Notes from my visit to a specialist maker of remote-camera gear that sells through broadcast dealers.

They need a robotic pan-tilt head that turns an ordinary camcorder of up to 4 kg into a remotely steered camera, for churches, lecture halls and council chambers. They expect 2,000 a year, at a mid-range price.

- Motion: pan 340° at 15°/s, tilt 45° each way at 10°/s. Peak torque 4 N m at pan and 8 N m at tilt. Presets return within 0.1°. If power fails, the camera must stay where it points. It has to be quiet.
- Cameras: 1/4-20 screw. Their heights differ, so users must be able to bring each near balance. The hand grip and audio inputs on the camera's right side must stay within reach.
- Size: parked level and without a camera, within 250 mm wide, 220 deep and 340 high. Mass up to 4 kg.
- Mounting: 3/8-16 tripod screw in the middle, or the dealers' ceiling plate with four M5 on 90 × 45 mm. It must also stand on a table while being set up.
- Power: 12 V, 60 W, including 12 V at 2 A for the camera.
- Connections: power, RS-422, network, SDI, HDMI and tally leads stay still on the fixed part. The camera's leads plug in close to it and must not wind up. Plugs are pushed and leads tugged with up to 50 N, and the plugs at the fixed part need guarding against a 100 N knock.
- People in front must see when the camera is live.
- Place: indoors, dry, often dusty.

The maker assembles and tests in-house, and has small milling and sheet-metal sections. Regular suppliers cover casting, plastics, turning, gears, springs, rubber, tube work, extrusion, plating, painting and electronics.

# The design

## What 4 kg asks of two joints

The camera weighs 39 N. If its centre lies 50 mm off the tilt axis, tilt must hold 39 × 0.05 = 2.0 N m. I rate tilt at 4 N m continuous and 8 peak, and pan, which lifts nothing on a level mount, at 1.5 and 4. The speeds are only 2.5 and 1.67 rpm, so both joints need a large reduction.

The tilt axis lies 48 mm above the camera's seat, near the centre of a typical camcorder. Slots let the cradle hang 7.5 to 22.5 mm higher or lower for other cameras.

## One arm, and no slip ring

| Choice | Taken | Rival | Why the rival loses |
|---|---|---|---|
| Support | one arm at the camera's left | yoke | The drive arm takes 72 mm and a second arm about 25, so 153 of the 250 mm remain. It fits, but covers the grip and audio inputs |
| Holding without power | worm gear | two belt stages | 8 N m from a 0.28 N m motor needs 29:1. The camera's 2 N m then turns the idle motor with 0.07 N m, so a brake is needed |
| Signals across pan | twisting loom | slip ring | 340° is less than a turn, and HDMI and SDI would need costly high-frequency rings |
| Frames | ribbed die castings | milled from solid | 4,000 deep frames a year would mostly become chips |

## Drives that stay put

Both joints share a worm set, bearings and most small pieces.

| | Pan | Tilt |
|---|---|---|
| Motor (NEMA 17) torque at speed | 0.2 N m at 225 rpm | 0.28 N m at 200 rpm |
| Belt, then worm | 24/16 × 60 = 90 | 32/16 × 60 = 120 |
| Output, a quarter passing the worm | 4.5 N m | 8.4 N m |
| Needed at peak | 4 N m | 8 N m |

The single-start worm has a lead angle of 3.6°. At a friction of 0.17 the friction angle is near 10°, so it locks itself.

At 4 N m the wheel, 30 mm in pitch radius, pushes the worm endwise with 4/0.03 = 133 N. A disc spring loads its bearings with 170 N, so there is no end float. Above about 170 × 0.03 = 5 N m the worm can give against the spring. Tilt's peak of 8 N m pushes with 267 N, which flattens it by 0.8 − 0.45 = 0.35 mm, or 0.7° at the camera. I accept that for short peaks: it springs back, and up to the rated 4 N m, where presets are held, the worm stays put.

The worm carrier rocks on a shoulder of the frame, and a screw sets the mesh to 0.02 mm between the flanks. That is 0.02/30 rad, or 0.04°. Presets are always approached from one side.

A reflective sensor reads a half-turn flag, so the head knows which way home lies. Hardened pins stop pan at 171.7° and tilt at 46.7°, just past the working ranges.

## Bearings and castings under an overhung camera

Each joint turns on two 30 × 42 × 7 bearings, 17.8 mm apart between centres. With the camera in the outermost slot, 12.5 mm beyond the pan axis, the nearer tilt bearing takes 39 × 98.8/17.8 = 216 N. Its static rating is near 3 kN.

The upright frame meets the floor frame at x = 63 with four M4 screws and two dowels. The same camera tips it with 39 × 75.5 mm = 2.94 N m. Over 26 mm, that is 57 N in each lower screw.

## 170° of twist in 71 mm

The loom enters the hollow pan spindle through a bushed port and hangs free for 71 mm on the pan axis. At 170° its outer wires, 3 mm out, move 9 mm sideways and need only 0.6 mm more length. A slack elbow below gives that. Above, a guide turns with the arm, so the upper bend is still. The loom is loose fine wires and micro-coax in a soft braid, 6 mm across.

The camera's own leads loop outside, from a panel on the arm. Motor and sensor leads come round the rear edge of the main board, and the lamps' leads round its front and top.

## A cradle with a second stop

A tenon 8 mm wide on the tilt shaft drives the cradle plate through a long groove, at every height. Hung low, the plate's tail would strike the arm before 45° lens-up. A hardened pin in the frame therefore meets a slanting pocket in the plate: at 37° when hung 7.5 mm lower, and at 24° when 22.5 mm lower.

## Sockets that must survive users

Both socket panels are 1 mm steel, with shell ribs about 0.2 mm behind their free edges to take the push of a plug. HDMI leads are tied to small brackets. A bent 8 mm rod guards the base plugs from below, and two blocks carry its load into the base plate instead of the panel.

## Materials and processes at 2,000 a year

This volume pays for moulds and casting dies, but not for stamping dies.

| Pieces | Material | Process, and what it asks |
|---|---|---|
| Base shell, arm shell, outer cover | ABS | moulded; 2.5 mm walls; the arm tapers 2.8° each way from its seam |
| Tally and status lenses | polycarbonate | moulded, parted under the flange |
| Floor and upright frames | A380 | die-cast; 3 mm ribs with draft; seats and pads machined |
| Base plate, underside cover | 5052-H32 | laser-cut; plate drilled and tapped |
| Guard blocks, motor plates | 6061-T6 | laser-cut; blocks tapped |
| Bearing retainers | 7075-T6 | laser-cut; pin holes reamed |
| Base and arm panels, tie brackets | DC01 | laser-cut, bent, coated |
| Tally bracket, loom guide | DX51D, galvanised | laser-cut, formed |
| Pan spindle; tilt shaft | 6061-T6; 7075-T6 | turned, milled, anodised |
| Inner and outer spacers; wheel spacers | 6061-T6; 7075-T6 | turned; wheel spacers broached and milled |
| Tripod bush | stainless 303 | turned, tapped |
| Worms | 42CrMo4, toughened | turned, ground, polished |
| Worm carriers | 6061-T6 | extruded channel, sawn; seats bored in line |
| Cradle plate; platform | 6061-T6 | laser-cut; extruded angle; both milled and chromed |
| Guard bar | S235 | bent rod, chromed |
| Platform pad | natural rubber | die-cut |
| Boards | FR4 | etched, reflowed |

Motors, pulleys, belts, bearings, bronze wheels, lock nuts, springs, pins, sockets and screws are bought.

## Building it, and opening it again

1. Bush and spindle go on the base plate, then the finished rear panel, the loom and the base shell.
2. The floor frame, with its bearings, goes down over the spindle. Wheel, lock nut and the bench-built pan drive follow, then the loom guide.
3. The upright, complete with the tilt joint, is bolted and dowelled on.
4. Arm panel, tally lamp, arm shell, main board and outer cover close the arm. The cradle comes last.

For service, six screws release the outer cover and give access to the main board and its plugs.

## Against the brief

| Target | Verdict |
|---|---|
| 250 × 220 × 340 mm | met: 226.5 × 218.5 × 300.5 on its feet, or 311 high with the cradle at its highest setting, and 333.5 once the tilt axis is raised |
| 4 kg | to be weighed: by estimate the pieces add up to about 3.7, over my own budget of 3.4, and the taller arm, the plugs' cover and a stronger tilt motor must fit in the 0.3 kg left |
| Pan 340° | met; the loom's life in twist is to be tested |
| Tilt 45° each way | met with the cradle at mid-height or higher; missed lens-up when lowered, down to 24°. A bulky camera hung low may also need a soft limit lens-down. The tilt axis must rise 22.5 mm, so the lowest setting hangs where mid-height does now and the cradle's stop pin can go; the arm gets less stiff, and the tilt motor's pulley comes to where a standoff of the main board is now, so the two have to be laid out anew. A long lens hung lowest swings wider than at mid-height now, so its room at 45° lens-down is still to be checked |
| 15 and 10°/s; 4 and 8 N m | to be tested; by calculation tilt has only 5% in hand, which losses in belt and bearings can use up, so a stronger tilt motor has to be sized first |
| Presets within 0.1° | to be tested; mesh play is 0.04° |
| Holds without power | met by the lead angle: 3.6° locks at any friction above tan 3.6° = 0.06, and I reckon with 0.17. Creep under vibration is to be tested |
| Quiet | to be tested; microstepping and belts help |
| Balance, open right side | met, for cameras whose centre lies 25.5 to 70.5 mm above the seat, and up to 16.7 mm behind their screw or 48.7 ahead of it (78.7 with the platform moved back) |
| Both mounts, camera screw | met, with the feet peeled off for the ceiling plate. There the camera hangs over people by one thumb screw, so two steel safety cords come in the box, with their screws: one ties the camera's handle to an M4 hole in the cradle plate, the other an M5 hole in the base plate's tail to the ceiling. A drop into each is to be tested |
| Stands on a table | met by estimate: bare, the head's weight lies about 50 mm beside the pan axis and 125 mm up, so for the usual 10° at any pan angle the feet must reach 50 + 125 × 0.176 = 72 mm to every side. Seven feet, one of them on a tail of the base plate, reach 80; four on the horns and the front edge would reach 61 at the rear and tip at about 5°. With a balanced 4 kg camera on it, the weight lies 24 mm out and 186 up, which asks for only 57. The taller arm lifts the bare head's weight by about 10 mm, which asks for 74. At work it must be screwed down |
| 12 V, 60 W | to be tested: at 90% efficiency the outlet's converter draws 24/0.9 = 26.7 W for the camera, which leaves the head 33.3. At peak the motor shafts give 4.7 + 5.9 W, and lamps, USB and logic take 6. Whether the other 16.7 W cover the losses in motors, drivers and wires is to be tested |
| 12 V, 2 A for the camera | not shown yet: it takes a converter on the main board that steps up as well as down; without it the outlet would have about 11.3 V from a supply of only 12. The model has only the bare board, so the converter's layout and heat have to be worked out, then tested |
| Listed connections, still leads | met; SDI and HDMI have no equalisers, so long leads are to be tested |
| 50 N on plugs and leads | to be tested |
| 100 N knock | partly met: the rod reaches 83 mm behind the panel, of the 220 − 94.5 − 41 = 84.5 mm that the depth allows. Plugs with their boots end at about 60 (estimate), and would stand past a rod of 38.5. Struck in the middle, it puts 50 × 90/5 = 900 N on each guard block's M3 screw, which bears about 2,300. But it lies below the plugs, and from above the need is missed. A cover has to be worked out for the 60 − 47 = 13 mm between the top socket and the arm that swings over it, with room for fingers at the plugs and a sum for its own screws |
| Live light | the tally lens, 52 × 7 mm, faces front and turns with the camera; whether it is bright enough across a lit hall is to be tested |
| Dry, dusty rooms | shielded main bearings and narrow gaps, no lip seals; to be tested |
| Mid-range price | not costed: pieces, moulds and dies have to be priced at 2,000 a year, and the maker has to be asked for a target figure |

The single arm is less stiff than a yoke. I estimate its first swing near 26 Hz, still to be tested.

The model below has neither the taller arm, the stronger tilt motor nor the cover over the plugs, and of the safety cords only their holes. Next:

1. Drop a 4 kg camera, and then the loaded head, into their safety cords. No head is released without the cords and this test.
2. Size the stronger tilt motor, and draw the taller arm and the plugs' cover. All three hold up release too, and share 4 − 3.7 = 0.3 kg.
3. Lay out the converter on the main board and measure the head's watts, both before release.

design.py (build123d, millimetres) builds the pieces and their assembly, and ends with product, the parts list, where each made piece names the folder of its shop programs. Its other words: bodies: what moves as one, the first standing still; joins: how the copies of a body hold; joints: a tree, each at 0 in the pose drawn; stops: copies that meet at the end of a range; couples: gears, screws, belts and cables; cables: drawn only; order: each copy with the way it comes from, and how far; show: about six seconds of the product at work; carries: the load of its use; yearly: how many are made in a year; spec: the ratings, loads, sizes and flows of such a product; drives: what moves each axis; tools: tool points with their payload. Part 1 of 4:

FILE: design.py
"""Single-arm robotic pan-tilt head for a camcorder of 4 kg.

Heights count from the underside of the base. The lens looks along -y, and the upright stands at +x.
The two joints share their pieces, which are drawn in a joint's own frame: z along its axis, x toward its worm.
"""
import functools
from math import acos, asin, atan2, copysign, cos, degrees, hypot, pi, radians, sin, sqrt, tan

from build123d import *


# ---- Base
FOOT_D, FOOT_TIP_D, FOOT_H, FOOT_EDGE = 11, 10.5, 5, 0.5
# The feet stand at the ends of the horns, round the plate's edge and on its tail, and reach 80 from the pan axis to every side: the bare head needs 72 to stand on a slope of 10 degrees.
# They are for setting the head down: at work it is screwed to a tripod, shelf or ceiling
FEET = [(side * x, y) for x, y in ((66, 56), (83, -17), (37, -76)) for side in (1, -1)] + [(0, 85)]
WALL = 2.5  # all three shells
BASE_DRAFT, WINDOW_DRAFT = 3, 0.6
FLANGE_R, FLANGE_H, FLANGE_EDGE = 94.5, 23, 2
DRUM_R, DRUM_H, DRUM_EDGE, DRUM_BLEND = 76, 57, 2.5, 3
BASE_FLAT, HORN_GAP, HORN_END, HORN_R = 44.5, 57, 61.5, 7
BASE_SCREW_R, BASE_SCREW_ANGLES, BASE_SCREW_SEAT = 84.5, (-90, -35, -145, 35, 145), 8.5
BASE_WINDOW_W, BASE_WINDOW_H = 112, 53.5
BASE_PLATE_T, BASE_PLATE_INSET = 5, 3.5
CEILING_HOLES = [(x, y) for x in (-45, 45) for y in (-25, 20)]  # M5 for a ceiling mount
BASE_TAIL, BASE_CORD = (34, 92), (-8, 50)  # the plate's tail: its width and its end; and in it M5 for the safety cord to the ceiling
BUSH_D, BUSH_H, TRIPOD_THREAD = 14, 13, (9.525, 25.4 / 16)  # tripod socket 3/8-16 UNC
NECK_D, NECK_Z = 49, (52, 62.3)
SPINDLE_FOOT_D, SPINDLE_PCD = 42, 33
PORT_D, PORT_Z, PORT_FACE, PORT_SPOT_D, PORT_LEAD_IN = 16, 22, 17.5, 23, 0.5  # the loom's way into the spindle
GUARD_D, GUARD_X, GUARD_Z, GUARD_Y, GUARD_BEND, GUARD_BOW = 8, 48, 7, 120, 14, 100
GUARD_THREAD = 7
GUARD_BLOCK_X, GUARD_BLOCK_Z, GUARD_BLOCK_T, GUARD_ANCHOR_X, NOTCH_PLAY = (32, 43, 53), (1.5, 12), 10, 37.5, 0.3

# ---- Arm shell and outer cover: both taper away from their seam
TAPER = 2.8
SEAM_X, ARM_BOTTOM = 93.5, 60
ARCH_R, ARCH_Z = 66, 229.5
TILT_Z = 236.5
INNER_X, INNER_EDGE = 60, 8
LEG_TOP, LEG_RISE, LEG_TOP_R, LEG_BEVEL = 116.5, 3, 46.5, 43.5
RIDGE_X, RIDGE_R, RIDGE_TOP_R, RIDGE_H, RIDGE_BLEND = -4, 27.5, 20, 9.5, 1.2
GUSSET_R, GUSSETS = 10, [(0, 24, RIDGE_H), (38.5, 11, 0), (-38.5, 11, 0)]  # y, width, height over the leg
HUB_D = 33.5
COVER_X, COVER_EDGE = 104.5, 5
STEPS, STEP_BLEND = [(42.5, 114.5, 4.5), (33, 122, 5)], 1.5  # radius, face and edge of each, and the blend at its root
NOTCH_W, NOTCH_DEPTH, NOTCH_ANGLE, NOTCH_PITCH = 1.5, 1, 10, 6.5
BULGE_X, BULGE_R, BULGE_TOP, BULGE_CORNER, BULGE_EDGE = 132, 194, 212, 5, 3.5
CHIN_H, CHIN_DEPTH = 8, 4.5
DISH_Z, DISH_R = 272, 68.5
SHOULDER_NOTCHES = [39 + 3.6 * k for k in range(5)]
GRILLE_Z, GROOVE_DEPTH = (69.5, 153), 2
GROOVES = [(12.5 + 6.9 * k, 3.8) for k in range(6)] + [(55.5, 8)]  # y and width, on each side
LABEL_W, LABEL_DEPTH = 13, 0.6
ARCH_SCREWS = [(side * y, z) for y, z in ((56, 225), (26, 279)) for side in (1, -1)]
SIDE_SCREW_Y, SIDE_SCREW_Z = 56, 140
PANEL_FINS, PANEL_FIN_X, PANEL_PLAY = (72, 100, 165), 112.5, 0.15  # both panels are backed against the push of a plug
PILLAR_X, TAB_X = 95.5, 116.5  # where the cover's bosses bear
SHELL_SCREWS = [(side * y, z) for y, z in ((16, 175), (38, 258)) for side in (1, -1)]
SHELL_BOSS_X = 71
TALLY_Z, TALLY_L, TALLY_W, TALLY_CROWN = 116, 52, 7, 3.2
STATUS_D = 30
ARM_WINDOW_X, ARM_WINDOW_Z, ARM_WINDOW_DRAFT = (70.5, 114), (70.5, 194), 1
WINDOW_BEVEL, WINDOW_BEVEL_Y = 55, 63.9
SEAM_LIP, SEAM_LIP_T, LIP_SHORT = 1.5, 1.1, 4  # the lip ends short of each window

# ---- Cradle
CRADLE_X, CRADLE_T, CRADLE_R = 53, 6, 47
CRADLE_BOTTOM, CRADLE_TAIL, CRADLE_SWEEP, CRADLE_CORNER, CRADLE_BEVEL = 173, 96.5, 26, 6, 0.8
HEEL_L, HEEL_H = 22, 10.5  # tail and platform are cut back to clear the leg at the tilt stop
CRADLE_SCREW_Y, CRADLE_SLOT_L, CRADLE_SLOT_W, CRADLE_RECESS = 11, 55, 11, 2.5
HEIGHT_SLOT_W, HEIGHT_SLOT_L, HEIGHT_SLOT_Z = 5, 19, 15
TENON_W, TENON_H, TENON_PLAY, TENON_EDGE = 8, 2, 0.08, 0.3  # on the tilt shaft's hub: it drives the cradle at every height
TENON_GROOVE_L, TENON_GROOVE_DEPTH = 86, TENON_H + 0.2
# Hung lower by its slots, the tail would meet the leg at 40 to 26.5 degrees. A pin of the frame stands in a pocket in the plate's back, whose flank stops it about 2 degrees before that
LIMITS = [(0, 47.2), (7.5, 37), (22.5, 24)]  # how much lower it hangs, and how far the lens may rise
LIMIT_R, LIMIT_PIN_L, LIMIT_REACH, LIMIT_DEPTH, LIMIT_PLAY = 29.5, 14, 2, 2.4, 0.1  # the pin takes 400 N if the tilt motor stalls against it
PLATFORM_X, PLATFORM_Y, PLATFORM_TOP, PLATFORM_T, PLATFORM_CORNER = -33, (-34.5, 66.5), 186.5, 5.5, 12
LIP_T, TONGUE_H, TONGUE_L, PAD_T, PAD_INSET = 6, 4, 2, 2, 2
PLATFORM_HOLES, PLATFORM_SCREW_Z = (-14, 16, 46, 76), 179  # the platform takes any three in a row
CAMERA_SLOTS, CAMERA_SLOT_L, CAMERA_SLOT_W = (-12.5, 0, 12.5), 72, 6.6
CAMERA_RECESS_W, CAMERA_RECESS = 10, 3.5  # round each slot, for the clip that keeps the camera screw
CAMERA_THREAD = (6.35, 25.4 / 20)  # camera screw 1/4-20 UNC
CAMERA_CORD = (-32, TILT_Z + 14)  # M4 in the cradle plate, for the camera's safety cord
PLATFORM_MID, CAMERA_Z = sum(PLATFORM_Y) / 2, PLATFORM_TOP + PAD_T
LIMIT_PIN, LIMIT_PIN_X = (LIMIT_R, TILT_Z), CRADLE_X + CRADLE_T - LIMIT_REACH

# ---- A joint, along its axis
FRAME_BACK, FRAME_FLOOR, CAST_DRAFT, CAST_STOCK = 63, 66, 1.2, 0.5
SHAFT_D, BEARING_D, BEARING_W, BEARING_RING_D = 30, 42, 7, 34.2  # ball bearing 6806, a slip fit on g6 and in H7; its rings are clamped endwise
BOSS_D, BOSS_TOP, BOSS_LIP_D = 49, 89.5, 38.5
STACK_TOP = BOSS_TOP + 0.3  # the bearings stand proud by their whole tolerance, so the retainer always clamps them
BEARING_Z = (65, STACK_TOP - BEARING_W)
RETAINER_R, RETAINER_FLAT, RETAINER_T, RETAINER_SCREW_R, RETAINER_ANGLES = 30, 28, 3, 25.5, (30, 150, 270)
STOP_R, STOP_D, STOP_L, DOWEL_FIT = 23.5, 4, 6, 0.02  # a pin takes 530 N if the tilt motor stalls against it
PAN_STOPS, TILT_STOPS, STOP_ARC, STOP_GROOVE = (180,), (55, -55), 171, (4.6, 2.8)  # pan stops at 171.7, tilt at 46.7
WHEEL_Z, WHEEL_W = 97, 8
SPACER_HUB_D, SPACER_LAND, FLAG_R, FLAG_Z = 36.5, 0.5, 29, STACK_TOP + RETAINER_T + 0.5  # the wheel spacer's flange: stop groove and home flag
SHAFT_BORE, SHAFT_SHOULDER, SHAFT_END, SHAFT_PLAY = 18, 104.5, 112, 0.03
NUT_THREAD, NUT_D, RELIEF_D, RELIEF_W = (25, 1.5), 38, 22.7, 2.65  # lock nut KM5
KEY, KEY_L, KEY_SEAT, KEY_TOP = 4, 12, 12.5, 16.8  # parallel key 4 x 4 x 12, through wheel and wheel spacer
HOME_SCREWS, HOME_PLUG, HOME_SENSOR_R = [(6, 36), (-6, 36)], (7, 43.5), 27.4

# ---- The worm drive: 60 to 1, and a lead angle of 3.6 degrees, which holds without power. It is packed with PAO gear grease
MODULE, WHEEL_TEETH, WORM_PITCH_D, PRESSURE, GREASE_FILM = 1, 60, 16, 20, 0.01
LEAD_ANGLE = degrees(asin(MODULE / WORM_PITCH_D))
WORM_LEAD = pi * MODULE / cos(radians(LEAD_ANGLE))
WHEEL_PITCH_R = WHEEL_TEETH * WORM_LEAD / (2 * pi)
WORM_X, WORM_Z = WHEEL_PITCH_R + WORM_PITCH_D / 2, WHEEL_Z + WHEEL_W / 2
WORM_L, WORM_NECK_D, WORM_GROOVE_FLOOR = 22, 9, 0.7
JOURNAL_D, WORM_BEARING_D, WORM_BEARING_W = 6, 19, 6  # ball bearing 626, clearance C3
WORM_SEAT_D, PULLEY_SEAT_D = JOURNAL_D + 0.006, JOURNAL_D - 0.02  # m5 in the bearings, and a slip fit in the pulley
# A disc spring DIN 2093 C 18, 1.05 high when free, loads both bearings against the carrier's lip with 170 N. Its gap allows for the bearings' end play and the ears' give,
# so in work it stands 0.8 high and the worm has no end float at the rated torque. The seats are 0.02 over the rings, which lets the near one follow the spring
SPRING_D, SPRING_BORE, SPRING_T, SPRING_H, BEARING_SLIP = 18, 9.2, 0.45, 0.55, 0.02
# Both seats are round and rigid, so neither thrust nor belt (16 N a strand) moves the mesh. The carrier rocks on one shoulder of the frame, and a screw that bears on a post sets it:
# a sixth of a turn back from the wheel's tightest place leaves 0.02 between the flanks, 0.04 degrees. Presets are always approached from the same side
MESH_SCREW, MESH_SCREW_L, MESH_TRAVEL, MESH_POST_X = (25, 83), 10, 0.5, 18
CARRIER_X, CARRIER_Z, CARRIER_BASE, CARRIER_GAP, CARRIER_LIP = (26, 54), (80, 113), 6, 20, 2
CARRIER_FACE, PAD_Z = CARRIER_GAP + WORM_BEARING_W, CARRIER_Z[0]
WORM_SHOULDER, WORM_SEAT_END, WORM_BORE_D = CARRIER_GAP - SPRING_H, CARRIER_FACE - SPRING_H, WORM_BEARING_D + BEARING_SLIP
CARRIER_SCREWS, CARRIER_HOLE, CARRIER_SHOULDER = [(47.5, 15.5), (47.5, -15.5)], 4.8, 5.5
MESH_FACE = CARRIER_X[0] - MESH_TRAVEL
PLATE_T, PLATE_BORE, PLATE_SCREWS, WORM_CLEAR_D = 3, 7.5, [(30, 90), (49.5, 90.5), (49.5, 108.5), (29, 110)], 15
BELT_CENTRES, BELT_W, BELT_T, MOTOR_Z = 55, 6, 0.7, 88  # GT2 belts of 150 and 158
MOTOR_X = WORM_X + sqrt(BELT_CENTRES**2 - (WORM_Z - MOTOR_Z) ** 2)
MOTOR_W, MOTOR_HOLES, MOTOR_PILOT, MOTOR_SHAFT = 42.3, 31, 22, (5, 22)  # NEMA 17
PAN_MOTOR_L, TILT_MOTOR_L, MOTOR_SOCKET, BELT_TAKE_UP = 34, 40, -13, 3
PULLEY_Y, PULLEY_L, PULLEY_SCREW, SHAFT_FLAT = -31, 16, 12.5, 0.5
MOTOR_TEETH, PAN_TEETH, TILT_TEETH = 16, 24, 32
PULLEY_HUBS = {MOTOR_TEETH: 13, PAN_TEETH: 15, TILT_TEETH: 15}

# ---- Frames
FRAME_INSET, RIB_T, ROOT_R = 4, 3, 0.5
DIE_PARTING, OPENING_DRAFT = BEARING_Z[0] + CAST_STOCK, 3  # the upright's portal and windows widen both ways from the parting
FRAME_THREAD = 8  # depth of all blind threads
POST_X, POST_Y, POST_TOP = 57, 46, 98
FRAME_SCREW_Y, FRAME_SCREW_Z, FRAME_DOWEL_Z = 52.5, (72, 92), 82
FRAME_SCREWS = [(side * FRAME_SCREW_Y, z) for side in (1, -1) for z in FRAME_SCREW_Z]
FRAME_DOWELS = [(side * FRAME_SCREW_Y, FRAME_DOWEL_Z) for side in (1, -1)]
UNDERSIDE_T, UNDERSIDE_SCREWS, FLOOR_RIB_TOP = 1.5, [(x, side * y) for x, y in ((-33, 33), (34, 45)) for side in (1, -1)], 72
BRACE_TOP, CROSS_RIB_TOP, WEB_X, WEB_TOP = PAD_Z - 0.5, 78, 14, 88  # braces pass under the worm carriers; webs tie the pan boss to the rim
UPRIGHT_R, UPRIGHT_BOTTOM, UPRIGHT_RIM_X, PORTAL_Y, PORTAL_TOP = 60.5, 64, 68, (-40, 25.5), 124
STRINGERS, STRINGER_X, STRINGER_Z = (-45, 29.5), BRACE_TOP, (70, 205)
FIN_X, FIN_Z, FIN_KNEE, FIN_END_X = 84, (76, 164), 130, 72  # a deep fin on each side of the portal
MAIN_BOARD_SCREWS = [(y, z) for y in STRINGERS for z in (70, 170)]
PANEL_SCREWS = [(40, 118), (40, 190)]
TALLY_SCREWS = [(STRINGERS[0], 110), (STRINGERS[0], 126)]

# ---- Panels. Places are (x, z); behind each panel a board carries its sockets
SHEET_T, BEND_R, BOARD_T, STANDOFF_L, CLINCH_HOLE = 1, 1, 1.6, 14, 4.2
BASE_PANEL_Y, BASE_PANEL_FOOT, BASE_PANEL_SCREWS = 41, (30, 27.5), [(25, 33), (-25, 33)]
BASE_SOCKETS = {"serial": (40, 40), "network": (40, 20), "tally": (24.5, 35), "hdmi": (7.5, 37), "eye": (-8, 38.5), "dc": (-22, 39), "sdi": (-42.5, 23.5)}
ROCKER, ROCKER_HOLE, HDMI_LOCK, BASE_TIE = (-44, 42.5), (19.2, 12.9), (7.5, 46), (7.5, 22)
BASE_STANDOFFS = [(27, 47.5), (-14, 47.5), (21, 15), (-19, 15)]
BASE_BOARD = [(54, 11), (54, 51.5), (-32.5, 51.5), (-32.5, 33.5), (-52, 33.5), (-52, 11)]
BASE_PLUGS = {"hdmi": BASE_SOCKETS["hdmi"], "control": (31, 23.5), "network": (50, 22), "power": (-29, 19), "sdi": (-29, 28.5), "switch": (-29.5, 45)}
ARM_PANEL_Y, ARM_PANEL_Z, ARM_FLANGE = 62, (68, 196.5), (35, 100)
ARM_SOCKETS = {"serial": (103, 179), "remote": (82, 179), "dc": (82.5, 162), "dip": (79, 134), "dsub": (102, 137), "usb": (83, 116), "tally": (78, 104),
               "sdi": (104.5, 87.5), "hdmi": (79, 87.5)}
LAMPS, ARM_TIE, DSUB_SCREW = [(86 - 3 * k, 150) for k in range(4)], (91.5, 87.5), 12.5
ARM_STANDOFFS = [(76, 190.5), (110, 190.5), (93, 157), (97, 107), (76, 75.5), (110, 75.5)]
CONNECTOR_BOARD = [(72, 71.5), (114, 71.5), (114, 194.5), (72, 194.5)]
ARM_PLUGS = {"hdmi": ARM_SOCKETS["hdmi"], "sdi": (106, 108), "harness": (93.5, 137), "camera": (92, 177)}
OPENINGS = {"serial": (16.4, 14), "network": (16.4, 14), "remote": (13.4, 13.4), "dip": (7.4, 21.4), "dsub": (9.4, 18.4), "usb": (13.6, 6.2), "hdmi": (15.4, 6),
            "tally": 6, "eye": 5.4, "dc": 8.2, "sdi": 13}
TIE_W, TIE_FOOT, TIE_SHELF, TIE_REACH = 20, 4, 5.3, 12  # leaves room for an HDMI plug 13 thick

# ---- Main board (y, z) and lamp boards
MAIN_BOARD_X, MAIN_BOARD_Y, MAIN_BOARD_Z, MAIN_BOARD_EAR = 115, (-49, 20), (66, 200), 4
# All plugs are on its outer face, and go in from the side once it is screwed down. These lie along its rear edge, at these heights
MAIN_PLUGS = {"pan motor": 81, "pan home": 91.5, "network": 101.5, "control": 114.5, "power": 127.5, "harness": 143, "tilt motor": 159, "camera": 183, "tilt home": 195}
STATUS_PLUG_Z = 190
POWER_PEG_D, POWER_PEG_Y, POWER_PEG_PITCH = 1.7, 16, 2.5  # the power plug, a Molex Nano-Fit, stands on two pegs
LAMP_BOARD, LAMP_SCREW, STATUS_BOARD_X = (54, 16), 24, 113
TALLY_BRACKET_Y, TALLY_BRACKET_Z, TALLY_FOOT_Z, TAB_Z = -51, 87, (104, 132), (SIDE_SCREW_Z - 8, SIDE_SCREW_Z + 8)

# ---- The loom: single fine-stranded wires and micro-coax, loose in a soft braid, without jackets. None is thicker than 1.3, and such a hinge harness
# takes 180 degrees each way over 50 diameters, 65 mm. It twists 170 on the pan axis, where 71 mm hang straight and touch nothing.
# Below, it comes from a clip through a bushed port and a slack elbow of 10 diameters. Above, it is tied to a guide that turns with the arm, so that elbow is still
LOOM_D, LOOM_ELBOW, LOOM_BUSH = 6, 13, (14, 10, 22, 1)  # the bush in the port: bore, length, flange, its thickness
CLIP_SCREW, CLIP_THREAD, CLIP_REACH, CLIP_W, CLIP_T = (50.5, 24), 6, 9.5, 9.5, 1
BASE_CLIP_X, CLIP_SPACER = 30, (3.2, 6, 10)  # the spacer under the base's clip: bore, outside, length
GUIDE_BEND, GUIDE_W, GUIDE_TIP, GUIDE_WAIST, GUIDE_LIP = 6, 6, 100, 4, 7
GUIDE_KNEES, GUIDE_END = (18, 38), 55  # along x: it swings over to the carrier's far ear
GUIDE_TAB_W, GUIDE_TAB, GUIDE_PLAY = 5, 4, 0.2  # the tab on the ear's inner face: width, depth and play
LOOM_TIE_Z, LOOM_TIE_W, LOOM_TIE_T, LOOM_TIE_HEAD = 103, 2.5, 1, (3.5, 4.5)

CLEAR = {2.2: 2.6, 3: 3.4, 4: 4.5}  # clearance holes
SUNK = {3: 6.72, 4: 8.96}  # countersinks for ISO 10642
LOCK_WASHER_D, LOCK_WASHER_T = 6, 0.4  # captive on each M3 that clamps only thin sheet, and so stretches too little to stay tight by itself

UP = (Align.CENTER, Align.CENTER, Align.MIN)
DOWN = (Align.CENTER, Align.CENTER, Align.MAX)


def slope(angle):
    return tan(radians(angle))


def half_width(x):
    """Half the arm's outside width at x."""
    return ARCH_R - abs(x - SEAM_X) * slope(TAPER)


def across(x):
    """A sketch plane square to the tilt axis, drawn in (y, z)."""
    return Plane.YZ.offset(x)


def level(z):
    return Plane.XY.offset(z)


def rear(y):
    """A sketch plane seen from behind, drawn in (-x, z)."""
    return Plane((0, y, 0), x_dir=(-1, 0, 0), z_dir=(0, 1, 0))


def seen(*places):
    """Places (x, z) as they lie on such a plane."""
    return [(-x, z) for x, z in places]


def polar(radius, *angles):
    return [(radius * cos(radians(a)), radius * sin(radians(a))) for a in angles]


def peg(d, start, end, draft=0.0):
    """A round along z: d across at end, and wider toward start by its draft."""
    with BuildPart() as body:
        with BuildSketch(Plane.XZ):
            Polygon((0, start), (d / 2 + abs(end - start) * slope(draft), start), (d / 2, end), (0, end), align=None)
        revolve(axis=Axis.Z)
    return body.part


def turned(*profile):
    """A solid of revolution about z from (diameter, z) corners."""
    with BuildPart() as body:
        with BuildSketch(Plane.XZ):
            Polygon(*[(d / 2, z) for d, z in profile], align=None)
        revolve(axis=Axis.Z)
    return body.part


def rib(a, b, start, end, thick=RIB_T, draft=CAST_DRAFT):
    """A drafted rib from a to b that stands between two levels of z."""
    with BuildPart() as body:
        with BuildSketch(level(start)):
            with Locations(Location(((a[0] + b[0]) / 2, (a[1] + b[1]) / 2), degrees(atan2(b[1] - a[1], b[0] - a[0])))):
                Rectangle(hypot(b[0] - a[0], b[1] - a[1]), thick)
        extrude(amount=end - start, taper=draft)
    return body.part


def span(x, y, z):
    """A block between limits."""
    with BuildPart() as block:
        with Locations((min(x), min(y), min(z))):
            Box(max(x) - min(x), max(y) - min(y), max(z) - min(z), align=Align.MIN)
    return block.part


def arch(radius, centre, bottom):
    with BuildSketch() as shape:
        with BuildLine():
            Polyline((radius, centre), (radius, bottom), (-radius, bottom), (-radius, centre))
            ThreePointArc((-radius, centre), (0, centre + radius), (radius, centre))
        make_face()
    return shape.sketch


def nose(radius, centre, end):
    """A round nose whose sides open toward +x at the arm's taper."""
    touch = (centre - radius * sin(radians(TAPER)), radius * cos(radians(TAPER)))
    wide = touch[1] + (end - touch[0]) * slope(TAPER)
    with BuildSketch() as shape:
        with BuildLine():
            Polyline((touch[0], -touch[1]), (end, -wide), (end, wide), touch)
            ThreePointArc(touch, (centre - radius, 0), (touch[0], -touch[1]))
        make_face()
    return shape.sketch


# ======================================================================== Shells
# Each has a body(inset): its outside at 0, its room at WALL.

NOSE_R = half_width(0) * cos(radians(TAPER))


def leg_plane(height):
    return Plane((0, 0, LEG_TOP), x_dir=(1, 0, slope(LEG_RISE)), z_dir=(-slope(LEG_RISE), 0, 1)).offset(height)


def base_outline(inset):
    with BuildSketch() as shape:
        Circle(FLANGE_R - inset)
        with Locations((0, BASE_FLAT - inset)):
            Rectangle(2 * (HORN_GAP + inset), FLANGE_R, align=(Align.CENTER, Align.MIN), mode=Mode.SUBTRACT)
        with Locations((0, HORN_END - inset)):
            Rectangle(2 * FLANGE_R, FLANGE_R, align=(Align.CENTER, Align.MIN), mode=Mode.SUBTRACT)
        fillet(shape.vertices().group_by(Axis.Y)[-1], HORN_R - inset)
    return shape.sketch


@functools.cache
def base_body(inset):
    with BuildPart() as flange:
        extrude(base_outline(inset), FLANGE_H - inset, dir=(0, 0, 1))
        draft(flange.faces() - flange.faces().filter_by(Plane.XY), Plane.XY, BASE_DRAFT)
        fillet(flange.edges().group_by(Axis.Z)[-1].filter_by(lambda e: abs(e.center().X) > 1 or e.center().Y < 0), max(FLANGE_EDGE - inset, 1))
    with BuildPart() as body:
        with BuildSketch():
            Circle(DRUM_R - inset)
            with Locations((0, BASE_FLAT - inset)):
                Rectangle(2 * DRUM_R, DRUM_R, align=(Align.CENTER, Align.MIN), mode=Mode.SUBTRACT)
        extrude(amount=DRUM_H - inset, taper=BASE_DRAFT)
        fillet(body.edges().group_by(Axis.Z)[-1], max(DRUM_EDGE - inset, 1))
        add(flange.part)
        root = body.edges().filter_by(GeomType.CIRCLE).filter_by(lambda e: abs(e.center().Z - FLANGE_H + inset) < 0.1 and DRUM_R / 2 < e.radius < DRUM_R)
        fillet(root, max(DRUM_BLEND - inset, DRUM_BLEND / 2))
    return body.part


def mound(radius, top_radius, centre, height, bottom, bevel, edge, inset):
    """The leg, or the ridge on it: upright sides, a wide bevel and a rising top."""
    drop = LEG_TOP + height - bottom + 10
    with BuildPart() as body:
        with BuildSketch(level(bottom)):
            add(nose(radius - inset, centre, SEAM_X - 10))
        extrude(amount=drop)
        with BuildSketch(leg_plane(height - drop)):
            add(nose(top_radius + drop * slope(bevel) - inset / cos(radians(bevel)), centre, SEAM_X + 2 * drop))
        extrude(amount=drop - inset, taper=bevel, mode=Mode.INTERSECT)
        creases = [e for e in body.edges() if e.bounding_box().min.Z > bottom + 1 and e.center().X < SEAM_X - 11
                   and e.bounding_box().size.Z < 0.3 * e.length]
        fillet(creases, edge)
    return body.part


def gusset(y, width, height, inset):
    """A hollow blend between the leg and the upright."""
    corner = LEG_TOP + height + (INNER_X - GUSSET_R) * slope(LEG_RISE)
    with BuildPart() as body:
        with BuildSketch(across(INNER_X + 4)):
            with Locations((y, corner + GUSSET_R / 2 - 3)):
                Rectangle(width + 1 - 2 * inset, GUSSET_R + 6)
        extrude(amount=-GUSSET_R - 4, taper=TAPER)
        with Locations(Plane.XZ):
            with Locations((INNER_X - GUSSET_R + 0.2, corner + GUSSET_R - 0.2)):
                Cylinder(GUSSET_R + inset, 2 * ARCH_R, mode=Mode.SUBTRACT)
    return body.part


@functools.cache
def arm_body(inset):
    with BuildPart() as leg:
        add(mound(NOSE_R, LEG_TOP_R, 0, 0, ARM_BOTTOM, LEG_BEVEL, 4 - inset, inset))
        add(mound(RIDGE_R, RIDGE_TOP_R, RIDGE_X, RIDGE_H, LEG_TOP - 8, 45, 1.5, inset))
        if not inset:
            fillet(leg.edges(Select.NEW).filter_by(lambda e: e.center().X < INNER_X), RIDGE_BLEND)
    with BuildPart() as body:
        with BuildSketch(across(SEAM_X)):
            add(arch(ARCH_R - inset / cos(radians(TAPER)), ARCH_Z, ARM_BOTTOM - 20))
        extrude(amount=INNER_X + inset - SEAM_X, taper=TAPER)
        fillet(body.faces().sort_by(Axis.X)[0].edges().filter_by(lambda e: e.center().Z > ARM_BOTTOM), INNER_EDGE - inset)
        split(bisect_by=level(ARM_BOTTOM))
        add(leg.part)
        for place in GUSSETS:
            add(gusset(*place, inset))
    return body.part


def bulge_face(y):
    """How far out the cover's curved face lies at y."""
    return BULGE_X - BULGE_R + sqrt(BULGE_R**2 - y**2)


def tier(radius, centre, bottom, start, face, edge, inset):
    """An arch-shaped level of the outer cover."""
    with BuildPart() as body:
        with BuildSketch(across(start)):
            add(arch(radius - inset, centre, bottom))
        extrude(amount=face - inset - start, taper=TAPER)
        fillet(body.faces().sort_by(Axis.X)[-1].edges().filter_by(lambda e: e.center().Z > bottom + 5), edge - inset)
    return body.part


def crown(depth):
    """All that lies a depth behind the cover's curved face."""
    face, knee = BULGE_R - depth, ARM_BOTTOM + CHIN_H + depth * CHIN_DEPTH / (CHIN_H + hypot(CHIN_H, CHIN_DEPTH))
    with BuildPart() as body:
        with BuildSketch(Plane.XZ.shift_origin((BULGE_X - BULGE_R, 0, 0))) as section:
            Polygon((0, knee - 2 * CHIN_H), (face - 2 * CHIN_DEPTH, knee - 2 * CHIN_H), (face, knee), (face, TILT_Z), (0, TILT_Z), align=None)
        revolve(section.sketch.rotate(Axis((BULGE_X - BULGE_R, 0, 0), (0, 0, 1)), -60), Axis((BULGE_X - BULGE_R, 0, 0), (0, 0, 1)), 120)
    return body.part


def bulge(inset):
    back, out = SEAM_X + 2, BULGE_X + 5
    with BuildPart() as body:
        with BuildSketch(level(ARM_BOTTOM - 5)):
            Polygon((back, inset - half_width(back)), (out, inset - half_width(out)), (out, half_width(out) - inset), (back, half_width(back) - inset), align=None)
        extrude(amount=BULGE_TOP - ARM_BOTTOM + 10)
        add(crown(inset), mode=Mode.INTERSECT)
        split(bisect_by=Plane((COVER_X, 0, BULGE_TOP - inset), z_dir=(slope(TAPER), 0, 1)), keep=Keep.BOTTOM)
        corners = [e for e in body.edges() if e.center().X > COVER_X and abs(e.center().Y) > SIDE_SCREW_Y and e.bounding_box().size.Z > CHIN_H / 2]
        fillet(corners, BULGE_CORNER - inset)
        fillet(body.faces().sort_by(Axis.Z)[-1].edges().filter_by(lambda e: e.center().X > back + 1), BULGE_EDGE - inset)
    return body.part


def dish(inset):
    """The scoop under the status lamp, with a rounded mouth."""
    floor, r = STEPS[1][1] - 1 - inset, DISH_R + inset
    knee, mouth = (BULGE_X - 5 - inset / 3, r + 0.7), (BULGE_X + 0.5, r + 6)
    with BuildPart() as body:
        with BuildSketch(level(DISH_Z)):
            with BuildLine():
                Polyline(mouth, (mouth[0], 0), (floor, 0), (floor, r), knee)
                TangentArc(knee, mouth, tangent=(knee[0] - floor, 0.7))
            make_face()
        revolve(axis=Axis((0, 0, DISH_Z), (-1, 0, 0)), revolution_arc=180)
    return body.part


@functools.cache
def cover_body(inset):
    with BuildPart() as tiers:
        add(tier(ARCH_R, ARCH_Z, ARM_BOTTOM - 10, SEAM_X, COVER_X, COVER_EDGE, inset))
        for radius, face, edge in STEPS:
            add(tier(radius + 0.4, TILT_Z, BULGE_TOP - 25, COVER_X - 8, face, edge, inset))
            if not inset:
                fillet(tiers.edges(Select.NEW).filter_by(lambda e: e.center().Z > BULGE_TOP - 20), STEP_BLEND)
    with BuildPart() as body:
        add(bulge(inset))
        add(dish(inset), mode=Mode.SUBTRACT)
        add(tiers.part)
        split(bisect_by=Plane((SEAM_X, 0, ARM_BOTTOM + inset), z_dir=(-slope(1), 0, 1)))
    return body.part


BASE_SCREWS = polar(BASE_SCREW_R, *BASE_SCREW_ANGLES)


@functools.cache
def base_skin():
    with BuildPart() as skin:
        add(base_body(0))
        with Locations(*BASE_SCREWS):
            add(peg(6.5, FLANGE_H + 1, BASE_SCREW_SEAT, 1), mode=Mode.SUBTRACT)
    return skin.part


@functools.cache
def base_room():
    with BuildPart() as room:
        add(base_body(WALL))
        with BuildSketch(rear(BASE_FLAT - 10)):
            Trapezoid(BASE_WINDOW_W + 2 * BASE_WINDOW_H * slope(WINDOW_DRAFT), BASE_WINDOW_H, 90 - WINDOW_DRAFT, align=(Align.CENTER, Align.MIN))
        extrude(amount=HORN_END - BASE_FLAT + 10)
        add(peg(NECK_D + 1.5, BASE_WINDOW_H, DRUM_H + 1, 1))
        back = BASE_PANEL_Y - SHEET_T - PANEL_PLAY - 0.8  # a rib behind the top of the panel
        add(rib((-GUARD_X, back), (GUARD_X, back), DRUM_H - 1, BASE_WINDOW_H - 3, 1.6, 0.7), mode=Mode.SUBTRACT)
        with Locations(*BASE_SCREWS):
            add(peg(9.6, FLANGE_H, BASE_PLATE_T, 1), mode=Mode.SUBTRACT)
            add(peg(CLEAR[3], BASE_PLATE_T - 1, BASE_SCREW_SEAT + 0.5))
        for angle in BASE_SCREW_ANGLES:  # ribs tie each boss to both walls
            for inner, outer in ((DRUM_R - 3, BASE_SCREW_R - 4), (BASE_SCREW_R + 4, FLANGE_R)):
                add(rib(*polar(inner, angle), *polar(outer, angle), FLANGE_H, BASE_SCREW_SEAT + 4, 1.6, 0.7), mode=Mode.SUBTRACT)
    return room.part


def make_base_shell():
    with BuildPart() as shell:
        add(base_skin())
        add(base_room(), mode=Mode.SUBTRACT)
    return shell.part


def side_windows():
    """The openings astride the seam: the arm panel behind, in a bevelled border, and the tally lens in front."""
    (x0, x1), (z0, z1) = ARM_WINDOW_X, ARM_WINDOW_Z
    flare = (SEAM_X - x0) * slope(ARM_WINDOW_DRAFT)
    with BuildPart() as windows:
        with BuildSketch(rear(ARM_PANEL_Y - 2)) as panel:
            Polygon(*seen((x1, z0), (SEAM_X, z0 - flare), (x0, z0), (x0, z1), (SEAM_X, z1 + flare), (x1, z1)), align=None)
            fillet(panel.vertices().filter_by(lambda v: abs(v.X + SEAM_X) > 1), 4)
        with BuildSketch(rear(-ARCH_R - 2)):
            with Locations(*seen((SEAM_X, TALLY_Z))):
                SlotOverall(TALLY_L + 0.3, TALLY_W + 0.3, rotation=90)
        extrude(amount=8)
        with BuildSketch(rear(WINDOW_BEVEL_Y)):
            add(panel.sketch_local)
        extrude(amount=WALL, taper=-WINDOW_BEVEL)
    return windows.part


def seam_lip(play=0.0):
    """The tongue on the arm shell's rim, or with play its rebate in the cover. Its ends are square, so the cover draws straight off"""
    short = LIP_SHORT - play
    with BuildPart() as lip:
        with BuildSketch(across(SEAM_X)):
            add(arch(ARCH_R - WALL + SEAM_LIP_T + play, ARCH_Z, ARM_BOTTOM + short))
            add(arch(ARCH_R - WALL - 5 * play, ARCH_Z, 0), mode=Mode.SUBTRACT)
            Rectangle(ARCH_R, ARM_WINDOW_Z[1] + short, align=Align.MIN, mode=Mode.SUBTRACT)
            with Locations((-ARCH_R, TALLY_Z)):
                Rectangle(ARCH_R, TALLY_L + 2 * short, mode=Mode.SUBTRACT)
        extrude(amount=SEAM_LIP + 2 * play)
    return lip.part


@functools.cache
def arm_room():
    with BuildPart() as room:
        add(arm_body(WALL))
        add(side_windows())
        with Locations(Plane.YZ):
            with Locations((0, TILT_Z)):
                add(peg(HUB_D + 1.5, INNER_X + 4, INNER_X - 1, 1))
            with Locations(LIMIT_PIN):  # behind the cradle plate at every setting
                add(peg(STOP_D + 1.5, INNER_X + 4, INNER_X - 1, 1))
            with Locations(*SHELL_SCREWS):  # bosses with a seat for the upright frame
                add(peg(11, INNER_X, FRAME_BACK), mode=Mode.SUBTRACT)
                add(peg(6, INNER_X, SHELL_BOSS_X - 0.1, 1), mode=Mode.SUBTRACT)
                add(peg(2.2, SHELL_BOSS_X + 1, INNER_X + 2, 0.5))
    return room.part


def make_arm_shell():
    with BuildPart() as shell:
        add(arm_body(0))
        add(arm_room(), mode=Mode.SUBTRACT)
        add(seam_lip())
    return shell.part


def notch(radius, face, edge):
    """A nick over a rounded edge that lies at y = radius and x = face."""
    reach = edge - NOTCH_DEPTH
    with BuildPart() as nick:
        with BuildSketch():
            with BuildLine():
                Polyline((face - edge + 0.3, radius - NOTCH_DEPTH), (face - edge, radius + 2), (face + 2, radius + 2), (face + 2, radius - edge - 1), (face - NOTCH_DEPTH, radius - edge - 0.7))
                RadiusArc((face - NOTCH_DEPTH, radius - edge - 0.7), (face - edge + 0.3, radius - NOTCH_DEPTH), -reach - 2)
            make_face()
        extrude(amount=NOTCH_W / 2, both=True)
    return nick.part


def grooves(places, depth):
    """Upright recesses in the curved face."""
    with BuildPart() as cuts:
        with BuildSketch(level(GRILLE_Z[0])):
            for y, width in places:
                edges = (y - width / 2, y + width / 2)
                Polygon(*[(bulge_face(e) - depth, e) for e in edges], (BULGE_X + 1, edges[1] + 0.3), (BULGE_X + 1, edges[0] - 0.3), align=None)
        extrude(amount=GRILLE_Z[1] - GRILLE_Z[0], dir=(0, 0, 1))
    return cuts.part


SIDE_SCREWS = [(side * SIDE_SCREW_Y, SIDE_SCREW_Z) for side in (1, -1)]
COVER_SCREWS = [(PILLAR_X, *place) for place in ARCH_SCREWS] + [(TAB_X, *place) for place in SIDE_SCREWS]
COVER_SEAT = 2  # plastic under a cover screw's head


@functools.cache
def cover_skin():
    ring, shoulder = notch(*STEPS[0]), [side * y for y in SHOULDER_NOTCHES for side in (1, -1)]
    with BuildPart() as skin:
        add(cover_body(0))
        with Locations(*[Location((0, 0, TILT_Z), (a, 0, 0)) for a in range(0, 181, NOTCH_ANGLE)],
                       *[Location((0, 0, TILT_Z - NOTCH_PITCH * k), (a, 0, 0)) for k in (1, 2, 3) for a in (0, 180)]):
            add(ring, mode=Mode.SUBTRACT)
        with Locations(*[Location((bulge_face(y), y, BULGE_TOP - (bulge_face(y) - COVER_X) * slope(TAPER)), (90, 0, 0)) for y in shoulder]):
            add(notch(0, 0, BULGE_EDGE + 1), mode=Mode.SUBTRACT)
        add(grooves([(side * y, width) for y, width in GROOVES for side in (1, -1)], GROOVE_DEPTH), mode=Mode.SUBTRACT)
        add(grooves([(0, LABEL_W)], LABEL_DEPTH), mode=Mode.SUBTRACT)
        for x, y, z in COVER_SCREWS:
            with Locations(Plane.YZ * Pos(y, z)):
                add(peg(6.2, x + 12, x + COVER_SEAT, 1), mode=Mode.SUBTRACT)
    return skin.part


@functools.cache
def cover_room():
    with BuildPart() as backing:  # a thicker wall behind the grooves
        with BuildSketch(across(BULGE_X)):
            with Locations((0, sum(GRILLE_Z) / 2)):
                Rectangle(2 * ARCH_R + 4, GRILLE_Z[1] - GRILLE_Z[0] + 6)
        extrude(amount=TAB_X - BULGE_X, taper=TAPER)
        add(crown(WALL + 1.2), mode=Mode.SUBTRACT)
    with BuildPart() as room:
        add(cover_body(WALL))
        add(backing.part, mode=Mode.SUBTRACT)
        add(side_windows())
        add(seam_lip(0.1))
        for x, y, z in COVER_SCREWS:
            with Locations(Plane.YZ * Pos(y, z)):
                add(peg(9.2, x + 9, x, 1), mode=Mode.SUBTRACT)
                add(peg(CLEAR[3], x - 1, x + COVER_SEAT + 0.5))
        with Locations(Plane.YZ):  # fins behind the free edge of the arm panel
            for z in PANEL_FINS:
                add(rib((SIDE_SCREW_Y, z), (ARM_PANEL_Y - SHEET_T - PANEL_PLAY, z), STEPS[1][1], PANEL_FIN_X, 1.6, 0.7), mode=Mode.SUBTRACT)
        with Locations(Plane.YZ * Pos(0, TILT_Z)):
            add(peg(STATUS_D + 0.2, STEPS[1][1] - WALL - 1, STEPS[1][1] + 1))
            with Locations((LAMP_SCREW, 0), (-LAMP_SCREW, 0)):  # bosses for the status lamp
                add(peg(5, STEPS[1][1] - 1, STATUS_BOARD_X + BOARD_T, 1), mode=Mode.SUBTRACT)
                add(peg(1.7, STATUS_BOARD_X, STEPS[1][1] - 1.7, 0.5))
    return room.part


def make_outer_cover():
    with BuildPart() as cover:
        add(cover_skin())
        add(cover_room(), mode=Mode.SUBTRACT)
    return cover.part


TALLY_BOARD_TOP = BOARD_T - TALLY_BRACKET_Y  # from the tilt axis
TALLY_FLANGE = (ARCH_R - WALL - 2 - TALLY_BOARD_TOP, ARCH_R - WALL - 0.4 - TALLY_BOARD_TOP)


def make_tally_lens():
    """Stands on its lamp board; both shells close round it."""
    (under, over), top = TALLY_FLANGE, ARCH_R + 2.2 - TALLY_BOARD_TOP
    with BuildPart() as lens:
        with BuildSketch(level(over)):
            SlotOverall(TALLY_L, TALLY_W)
        extrude(amount=top - over, taper=1)
        fillet(lens.edges().group_by(Axis.Z)[-1], TALLY_CROWN)
        with BuildSketch(level(under)):
            RectangleRounded(TALLY_L + 4, TALLY_W + 4, 3)
        extrude(amount=over - under)
        with BuildSketch(level(under)):
            SlotOverall(2 * LAMP_SCREW - 5.5, TALLY_W - 3.2)
        extrude(amount=top - under - 2, taper=1, mode=Mode.SUBTRACT)
        with Locations((LAMP_SCREW, 0), (-LAMP_SCREW, 0)):
            add(peg(4.8, under, 0, 1))
            add(peg(1.7, 0, top - 2.5, 0.5), mode=Mode.SUBTRACT)
    return lens.part


STATUS_WALL = STEPS[1][1] - WALL - STATUS_BOARD_X - BOARD_T  # from the lamp board to the cover
STATUS_FEET = [(x, y) for x in (17.5, -17.5) for y in (5.5, -5.5)]


def make_status_lens():
    """Trapped between the cover and its lamp board; forks round the two bosses keep it from turning."""
    rim, r = STATUS_WALL + WALL, STATUS_D / 2
    with BuildPart() as lens:
        with BuildSketch(level(STATUS_WALL - 1.4)):
            SlotOverall(2 * LAMP_SCREW + 1, STATUS_D + 4)
            with Locations((LAMP_SCREW, 0), (-LAMP_SCREW, 0)):
                Circle(2.75, mode=Mode.SUBTRACT)
            Circle(r - 1.6, mode=Mode.SUBTRACT)
        extrude(amount=1.4)
        with BuildSketch(Plane.XZ):
            with BuildLine():
                Polyline((r, rim), (r, STATUS_WALL), (r - 1.6, STATUS_WALL), (r - 1.7, rim - 1.2))
                TangentArc((0, rim + 0.7), (r - 1.7, rim - 1.2), tangent=(1, 0))
                Line((0, rim + 0.7), (0, rim + 2.3))
                TangentArc((0, rim + 2.3), (r, rim), tangent=(1, 0))
            make_face()
        revolve(axis=Axis.Z)
        with Locations(*STATUS_FEET):
            add(peg(2, STATUS_WALL - 1.4, 0, 2))
    return lens.part


# ======================================================================== Base

SPINDLE_SCREWS = polar(SPINDLE_PCD / 2, 45, 135, 225, 315)
GUARD_BLOCK_Y = BASE_PANEL_Y - SHEET_T - GUARD_BLOCK_T / 2
GUARD_ANCHORS = [(side * GUARD_ANCHOR_X, GUARD_BLOCK_Y) for side in (1, -1)]
BASE_CLIP_SCREWS = [(BASE_CLIP_X, -CLIP_REACH)]


def countersink(d):
    """A countersunk clearance hole whose mouth is at z = 0."""
    return turned((0, 0), (SUNK[d], 0), (CLEAR[d], (CLEAR[d] - SUNK[d]) / 2), (CLEAR[d], -8), (0, -8))


def tapped(d, depth):
    """A blind thread whose mouth is at z = 0, with the tap drill's hole beyond it."""
    core = {3: 2.5, 4: 3.3}[d]
    return turned((0, 0), (d, 0), (d, -depth), (core, -depth), (core, -depth - 0.6 * d), (0, -depth - 0.6 * d - 0.3 * core))


def base_plate_outline():
    with BuildSketch() as shape:
        add(base_outline(BASE_PLATE_INSET))
        near, far = GUARD_BLOCK_X[1] - NOTCH_PLAY, HORN_GAP + BASE_PLATE_INSET
        with Locations(((near + far) / 2, BASE_PANEL_Y), (-(near + far) / 2, BASE_PANEL_Y)):  # room for the guard blocks and their screws
            RectangleRounded(far - near, 2 * GUARD_BLOCK_T + 9, 2.5, mode=Mode.SUBTRACT)
        RectangleRounded(*BASE_TAIL, 5, align=(Align.CENTER, Align.MIN))  # the tail passes under the panel
    return shape.sketch


def make_base_plate():
    with BuildPart() as plate:
        extrude(base_plate_outline(), BASE_PLATE_T, dir=(0, 0, 1))
        Hole(BUSH_D / 2)
        with Locations(*BASE_SCREWS, *BASE_CLIP_SCREWS):
            Hole(3 / 2)
        with Locations(*CEILING_HOLES, BASE_CORD):
            Hole(5 / 2)
        for places, d in ((SPINDLE_SCREWS, 4), (BASE_PANEL_SCREWS + GUARD_ANCHORS, 3)):
            with Locations(*[Location((x, y, 0), (180, 0, 0)) for x, y in places]):
                add(countersink(d), mode=Mode.SUBTRACT)
    return plate.part


BUSH_PROFILE = [(BUSH_D - 1, 0), (BUSH_D + 0.04, 0.5), (BUSH_D + 0.04, BASE_PLATE_T), (SHAFT_BORE - 0.05, BASE_PLATE_T), (SHAFT_BORE - 0.05, BUSH_H - 0.5), (SHAFT_BORE - 1.05, BUSH_H)]


def make_tripod_bush():
    """Pressed into the base plate; its head is the pilot of the spindle."""
    with BuildPart() as bush:
        add(turned((0, 0), *BUSH_PROFILE, (0, BUSH_H)))
        Hole(TRIPOD_THREAD[0] / 2)
    return bush.part

# The seats of both shafts, from the shoulder under the first bearing to the end of the lock nut's thread
SHAFT_PROFILE = [(HUB_D, BEARING_Z[0]), (SHAFT_D, BEARING_Z[0]), (SHAFT_D, STACK_TOP), (SHAFT_D - SHAFT_PLAY, STACK_TOP + 1), (SHAFT_D - SHAFT_PLAY, SHAFT_SHOULDER - 0.5),
                 (SHAFT_D - 1, SHAFT_SHOULDER), (RELIEF_D, SHAFT_SHOULDER), (RELIEF_D, SHAFT_SHOULDER + RELIEF_W), (NUT_THREAD[0], SHAFT_SHOULDER + RELIEF_W),
                 (NUT_THREAD[0], SHAFT_END - 1), (NUT_THREAD[0] - 2, SHAFT_END)]
KEY_Z, TILT_BORE_FLOOR = WHEEL_Z + WHEEL_W - KEY_L, 76
KEYWAY_START = KEY_Z - KEY / 2


def keyway():
    with BuildPart() as slot:
        with BuildSketch(across(KEY_SEAT)):
            with Locations((0, KEY_Z + KEY_L / 2 + 1)):
                SlotCenterToCenter(KEY_L + 2, KEY, rotation=90)
        extrude(amount=KEY)
    return slot.part


def make_pan_spindle():
    """Stands still on the base plate. The loom enters by the port and rises through the bore."""
    with BuildPart() as spindle:
        add(turned((SHAFT_BORE + 1, BASE_PLATE_T), (SPINDLE_FOOT_D, BASE_PLATE_T), (SPINDLE_FOOT_D, NECK_Z[0]), (NECK_D, NECK_Z[0]), (NECK_D, NECK_Z[1]), (HUB_D, NECK_Z[1]),
                   *SHAFT_PROFILE, (SHAFT_BORE + 1, SHAFT_END), (SHAFT_BORE, SHAFT_END - 0.5), (SHAFT_BORE, BASE_PLATE_T + 0.5)))
        with Locations(Plane.YZ * Pos(0, PORT_Z)):
            add(turned((0, 0), (PORT_D, 0), (PORT_D, PORT_FACE - PORT_LEAD_IN), (PORT_D + 2 * PORT_LEAD_IN, PORT_FACE), (PORT_SPOT_D, PORT_FACE), (PORT_SPOT_D, NECK_D), (0, NECK_D)),
                mode=Mode.SUBTRACT)
        add(keyway(), mode=Mode.SUBTRACT)
        with Locations(*[Location((x, y, BASE_PLATE_T), (180, 0, 0)) for x, y in SPINDLE_SCREWS]):
            add(tapped(4, 9), mode=Mode.SUBTRACT)
    return spindle.part


def folded(plane, corners, start, end, radius=BEND_R):
    """A strip of sheet with one square bend, from the three corners of its middle line."""
    a, knee, b = [Vector(corner) for corner in corners]
    u, v = [(tip - knee).normalized() * SHEET_T / 2 for tip in (a, b)]
    with BuildSketch() as section:
        Polygon(*[tuple(p)[:2] for p in (a - v, knee - u - v, b - u, b + u, knee + u + v, a + v)], align=None)
        fillet(section.vertices().sort_by_distance(knee - u - v)[0], radius + SHEET_T)
        fillet(section.vertices().sort_by_distance(knee + u + v)[0], radius)
    with BuildPart() as strip:
        extrude(plane.offset(start) * section.sketch, end - start, dir=plane.z_dir)
    return strip.part


def openings(sockets, turned_up=()):
    with BuildSketch() as holes:
        for kind, place in sockets.items():
            with Locations(*seen(place)):
                if isinstance(OPENINGS[kind], tuple):
                    RectangleRounded(*OPENINGS[kind], 0.5, rotation=90 * (kind in turned_up))
                else:
                    Circle(OPENINGS[kind] / 2)
    return holes.sketch


def make_base_panel():
    half, (foot_x, foot_y), middle = BASE_WINDOW_W / 2 - 0.3, BASE_PANEL_FOOT, BASE_PANEL_Y - SHEET_T / 2
    knee = BASE_PLATE_T + SHEET_T + BEND_R
    with BuildPart() as panel:
        with BuildSketch(rear(BASE_PANEL_Y)):
            with Locations((0, 0.5)):
                Rectangle(2 * half, BASE_WINDOW_H - 0.8, align=(Align.CENTER, Align.MIN))
            Rectangle(2 * foot_x + 3, 2 * knee + 2, mode=Mode.SUBTRACT)
            Rectangle(2 * GUARD_BLOCK_X[1], 2 * (BASE_PLATE_T + NOTCH_PLAY), mode=Mode.SUBTRACT)
            add(openings(BASE_SOCKETS), mode=Mode.SUBTRACT)
            with Locations(*seen(ROCKER)):
                RectangleRounded(*ROCKER_HOLE, 0.3, mode=Mode.SUBTRACT)
            with Locations(*seen(HDMI_LOCK, BASE_TIE, *BASE_STANDOFFS)):
                Circle(CLINCH_HOLE / 2, mode=Mode.SUBTRACT)
            with Locations((GUARD_X, GUARD_Z), (-GUARD_X, GUARD_Z)):
                Circle(CLEAR[4] / 2, mode=Mode.SUBTRACT)
        extrude(amount=-SHEET_T)
        add(folded(Plane.YZ, [(middle, knee + 1), (middle, BASE_PLATE_T + SHEET_T / 2), (foot_y, BASE_PLATE_T + SHEET_T / 2)], -foot_x, foot_x))
        with Locations(*BASE_PANEL_SCREWS):
            add(peg(CLINCH_HOLE, 0, knee), mode=Mode.SUBTRACT)
    return panel.part


GUARD_TURN = degrees(acos((GUARD_X - GUARD_BEND) / (GUARD_BOW - GUARD_BEND)))  # each corner; the bow turns the rest
GUARD_LEG = GUARD_Y - BASE_PANEL_Y - GUARD_BOW + (GUARD_BOW - GUARD_BEND) * sin(radians(GUARD_TURN))


def make_guard_bar():
    with BuildPart() as bar:
        with BuildLine():
            leg = Line((GUARD_X, 0), (GUARD_X, GUARD_LEG))
            corner = JernArc(leg @ 1, leg % 1, GUARD_BEND, GUARD_TURN)
            bow = JernArc(corner @ 1, corner % 1, GUARD_BOW, 180 - 2 * GUARD_TURN)
            corner = JernArc(bow @ 1, bow % 1, GUARD_BEND, GUARD_TURN)
            Line(corner @ 1, (-GUARD_X, 0))
        with BuildSketch(Plane.XZ):
            with Locations((GUARD_X, 0)):
                Circle(GUARD_D / 2)
        sweep()
        with Locations(*[Location((x, 0, 0), (90, 0, 0)) for x in (GUARD_X, -GUARD_X)]):
            add(tapped(4, GUARD_THREAD), mode=Mode.SUBTRACT)
    return bar.part


def guard_block_outline():
    """In (x, z): a wing that lies on the base plate, and a tongue that hangs in its notch."""
    (wing, step, end), (bottom, top) = GUARD_BLOCK_X, GUARD_BLOCK_Z
    with BuildSketch() as shape:
        Polygon((wing, BASE_PLATE_T), (step, BASE_PLATE_T), (step, bottom), (end, bottom), (end, top), (wing, top), align=None)
    return shape.sketch


def make_guard_block():
    """Takes the guard bar's load to the base plate, past the thin panel"""
    with BuildPart() as block:
        extrude(Plane.XZ * guard_block_outline(), GUARD_BLOCK_T / 2, both=True)
        with Locations(Plane.XZ * Pos(GUARD_X, GUARD_Z)):
            Hole(CLEAR[4] / 2)
        with Locations((GUARD_ANCHOR_X, 0)):
            Hole(3 / 2)
    return block.part


TIE_SLOTS, TIE_SLOT = [(5, TIE_REACH - 4), (-5, TIE_REACH - 4)], (5, 2)


def make_tie_bracket():
    """A shelf beside an HDMI socket, to tie the lead to. Its screw is at the origin."""
    with BuildPart() as bracket:
        add(folded(Plane.YZ, [(-TIE_FOOT, SHEET_T / 2), (TIE_SHELF, SHEET_T / 2), (TIE_SHELF, TIE_REACH)], -TIE_W / 2, TIE_W / 2))
        Hole(CLEAR[3] / 2)
        with BuildSketch(Plane.XZ):
            with Locations(*TIE_SLOTS):
                SlotOverall(*TIE_SLOT)
        extrude(amount=-TIE_W, mode=Mode.SUBTRACT)
    return bracket.part


# ======================================================================== Frames: die castings, machined

RETAINER_SCREWS = polar(RETAINER_SCREW_R, *RETAINER_ANGLES)
PAN, TILT = Location(), Location((0, 0, TILT_Z), (0, 90, 0))


@functools.cache
def joint_bosses():
    """What both castings carry round a joint: the bearing boss, two pads, a shoulder and a post for the worm carrier, and two posts for the home board."""
    with BuildPart() as bosses:
        add(peg(BOSS_D, FRAME_FLOOR, BOSS_TOP + CAST_STOCK, CAST_DRAFT))
        with Locations(*RETAINER_SCREWS, *HOME_SCREWS):
            add(peg(5.8, FRAME_FLOOR, BOSS_TOP + CAST_STOCK, CAST_DRAFT))
        for x, y in HOME_SCREWS:
            add(rib((x, BOSS_D / 2 - 2), (x, y), FRAME_FLOOR, PAD_Z + 4))
        for x, y in CARRIER_SCREWS:
            add(rib((17, y), (x, y), FRAME_FLOOR, PAD_Z + CAST_STOCK, RIB_T + 1.5))
            with Locations((x, y)):
                add(peg(7.4, FRAME_FLOOR, PAD_Z + CAST_STOCK, CAST_DRAFT))
        add(rib(*[(x, CARRIER_SCREWS[1][1]) for x in (17, CARRIER_X[0] + CAST_STOCK)], PAD_Z, PAD_Z + CARRIER_SHOULDER))
        add(rib(*[(x, MESH_SCREW[0]) for x in (MESH_POST_X, MESH_FACE + CAST_STOCK + 0.3)], FRAME_FLOOR, PAD_Z + CARRIER_SHOULDER, RIB_T + 1.5))
    return bosses.part


def joint_core():
    with BuildPart() as core:
        add(peg(BEARING_D - 1.9, BOSS_TOP + 1, BEARING_Z[0] + CAST_STOCK, CAST_DRAFT))
        add(peg(BOSS_LIP_D, FRAME_BACK - 1, FRAME_FLOOR))
    return core.part


def joint_cuts():
    with BuildPart() as cuts:
        add(turned((0, BEARING_Z[0]), (BEARING_D, BEARING_Z[0]), (BEARING_D, BOSS_TOP - 0.5), (BEARING_D + 1, BOSS_TOP), (84, BOSS_TOP), (84, BOSS_TOP + 1), (0, BOSS_TOP + 1)))
        for face, y in ((CARRIER_X[0], (-CARRIER_GAP, 0)), (MESH_FACE, (0, MESH_SCREW[0] + 4))):
            add(span((face, CARRIER_X[1]), y, (PAD_Z, PAD_Z + CARRIER_SHOULDER + 1)))
        with Locations(*[(x, y, BOSS_TOP) for x, y in RETAINER_SCREWS + HOME_SCREWS]):
            add(tapped(3, FRAME_THREAD))
        with Locations(*[(x, y, PAD_Z) for x, y in CARRIER_SCREWS]):
            add(tapped(4, FRAME_THREAD))
    return cuts.part


def roots(casting):
    """The inside corners where ribs, bosses and rims meet a casting's floor."""
    floor = casting.faces().filter_by(Plane.XY).filter_by_position(Axis.Z, FRAME_FLOOR - 0.01, FRAME_FLOOR + 0.01).edges()
    rising = casting.faces().filter_by(lambda f: f.bounding_box().size.Z > 1 and f.bounding_box().min.Z > FRAME_FLOOR - 0.01).edges()
    return [edge for edge in floor if any(edge.is_same(other) for other in rising)]


FLOOR_WINDOWS = polar(41, 157.5, 202.5, 255)
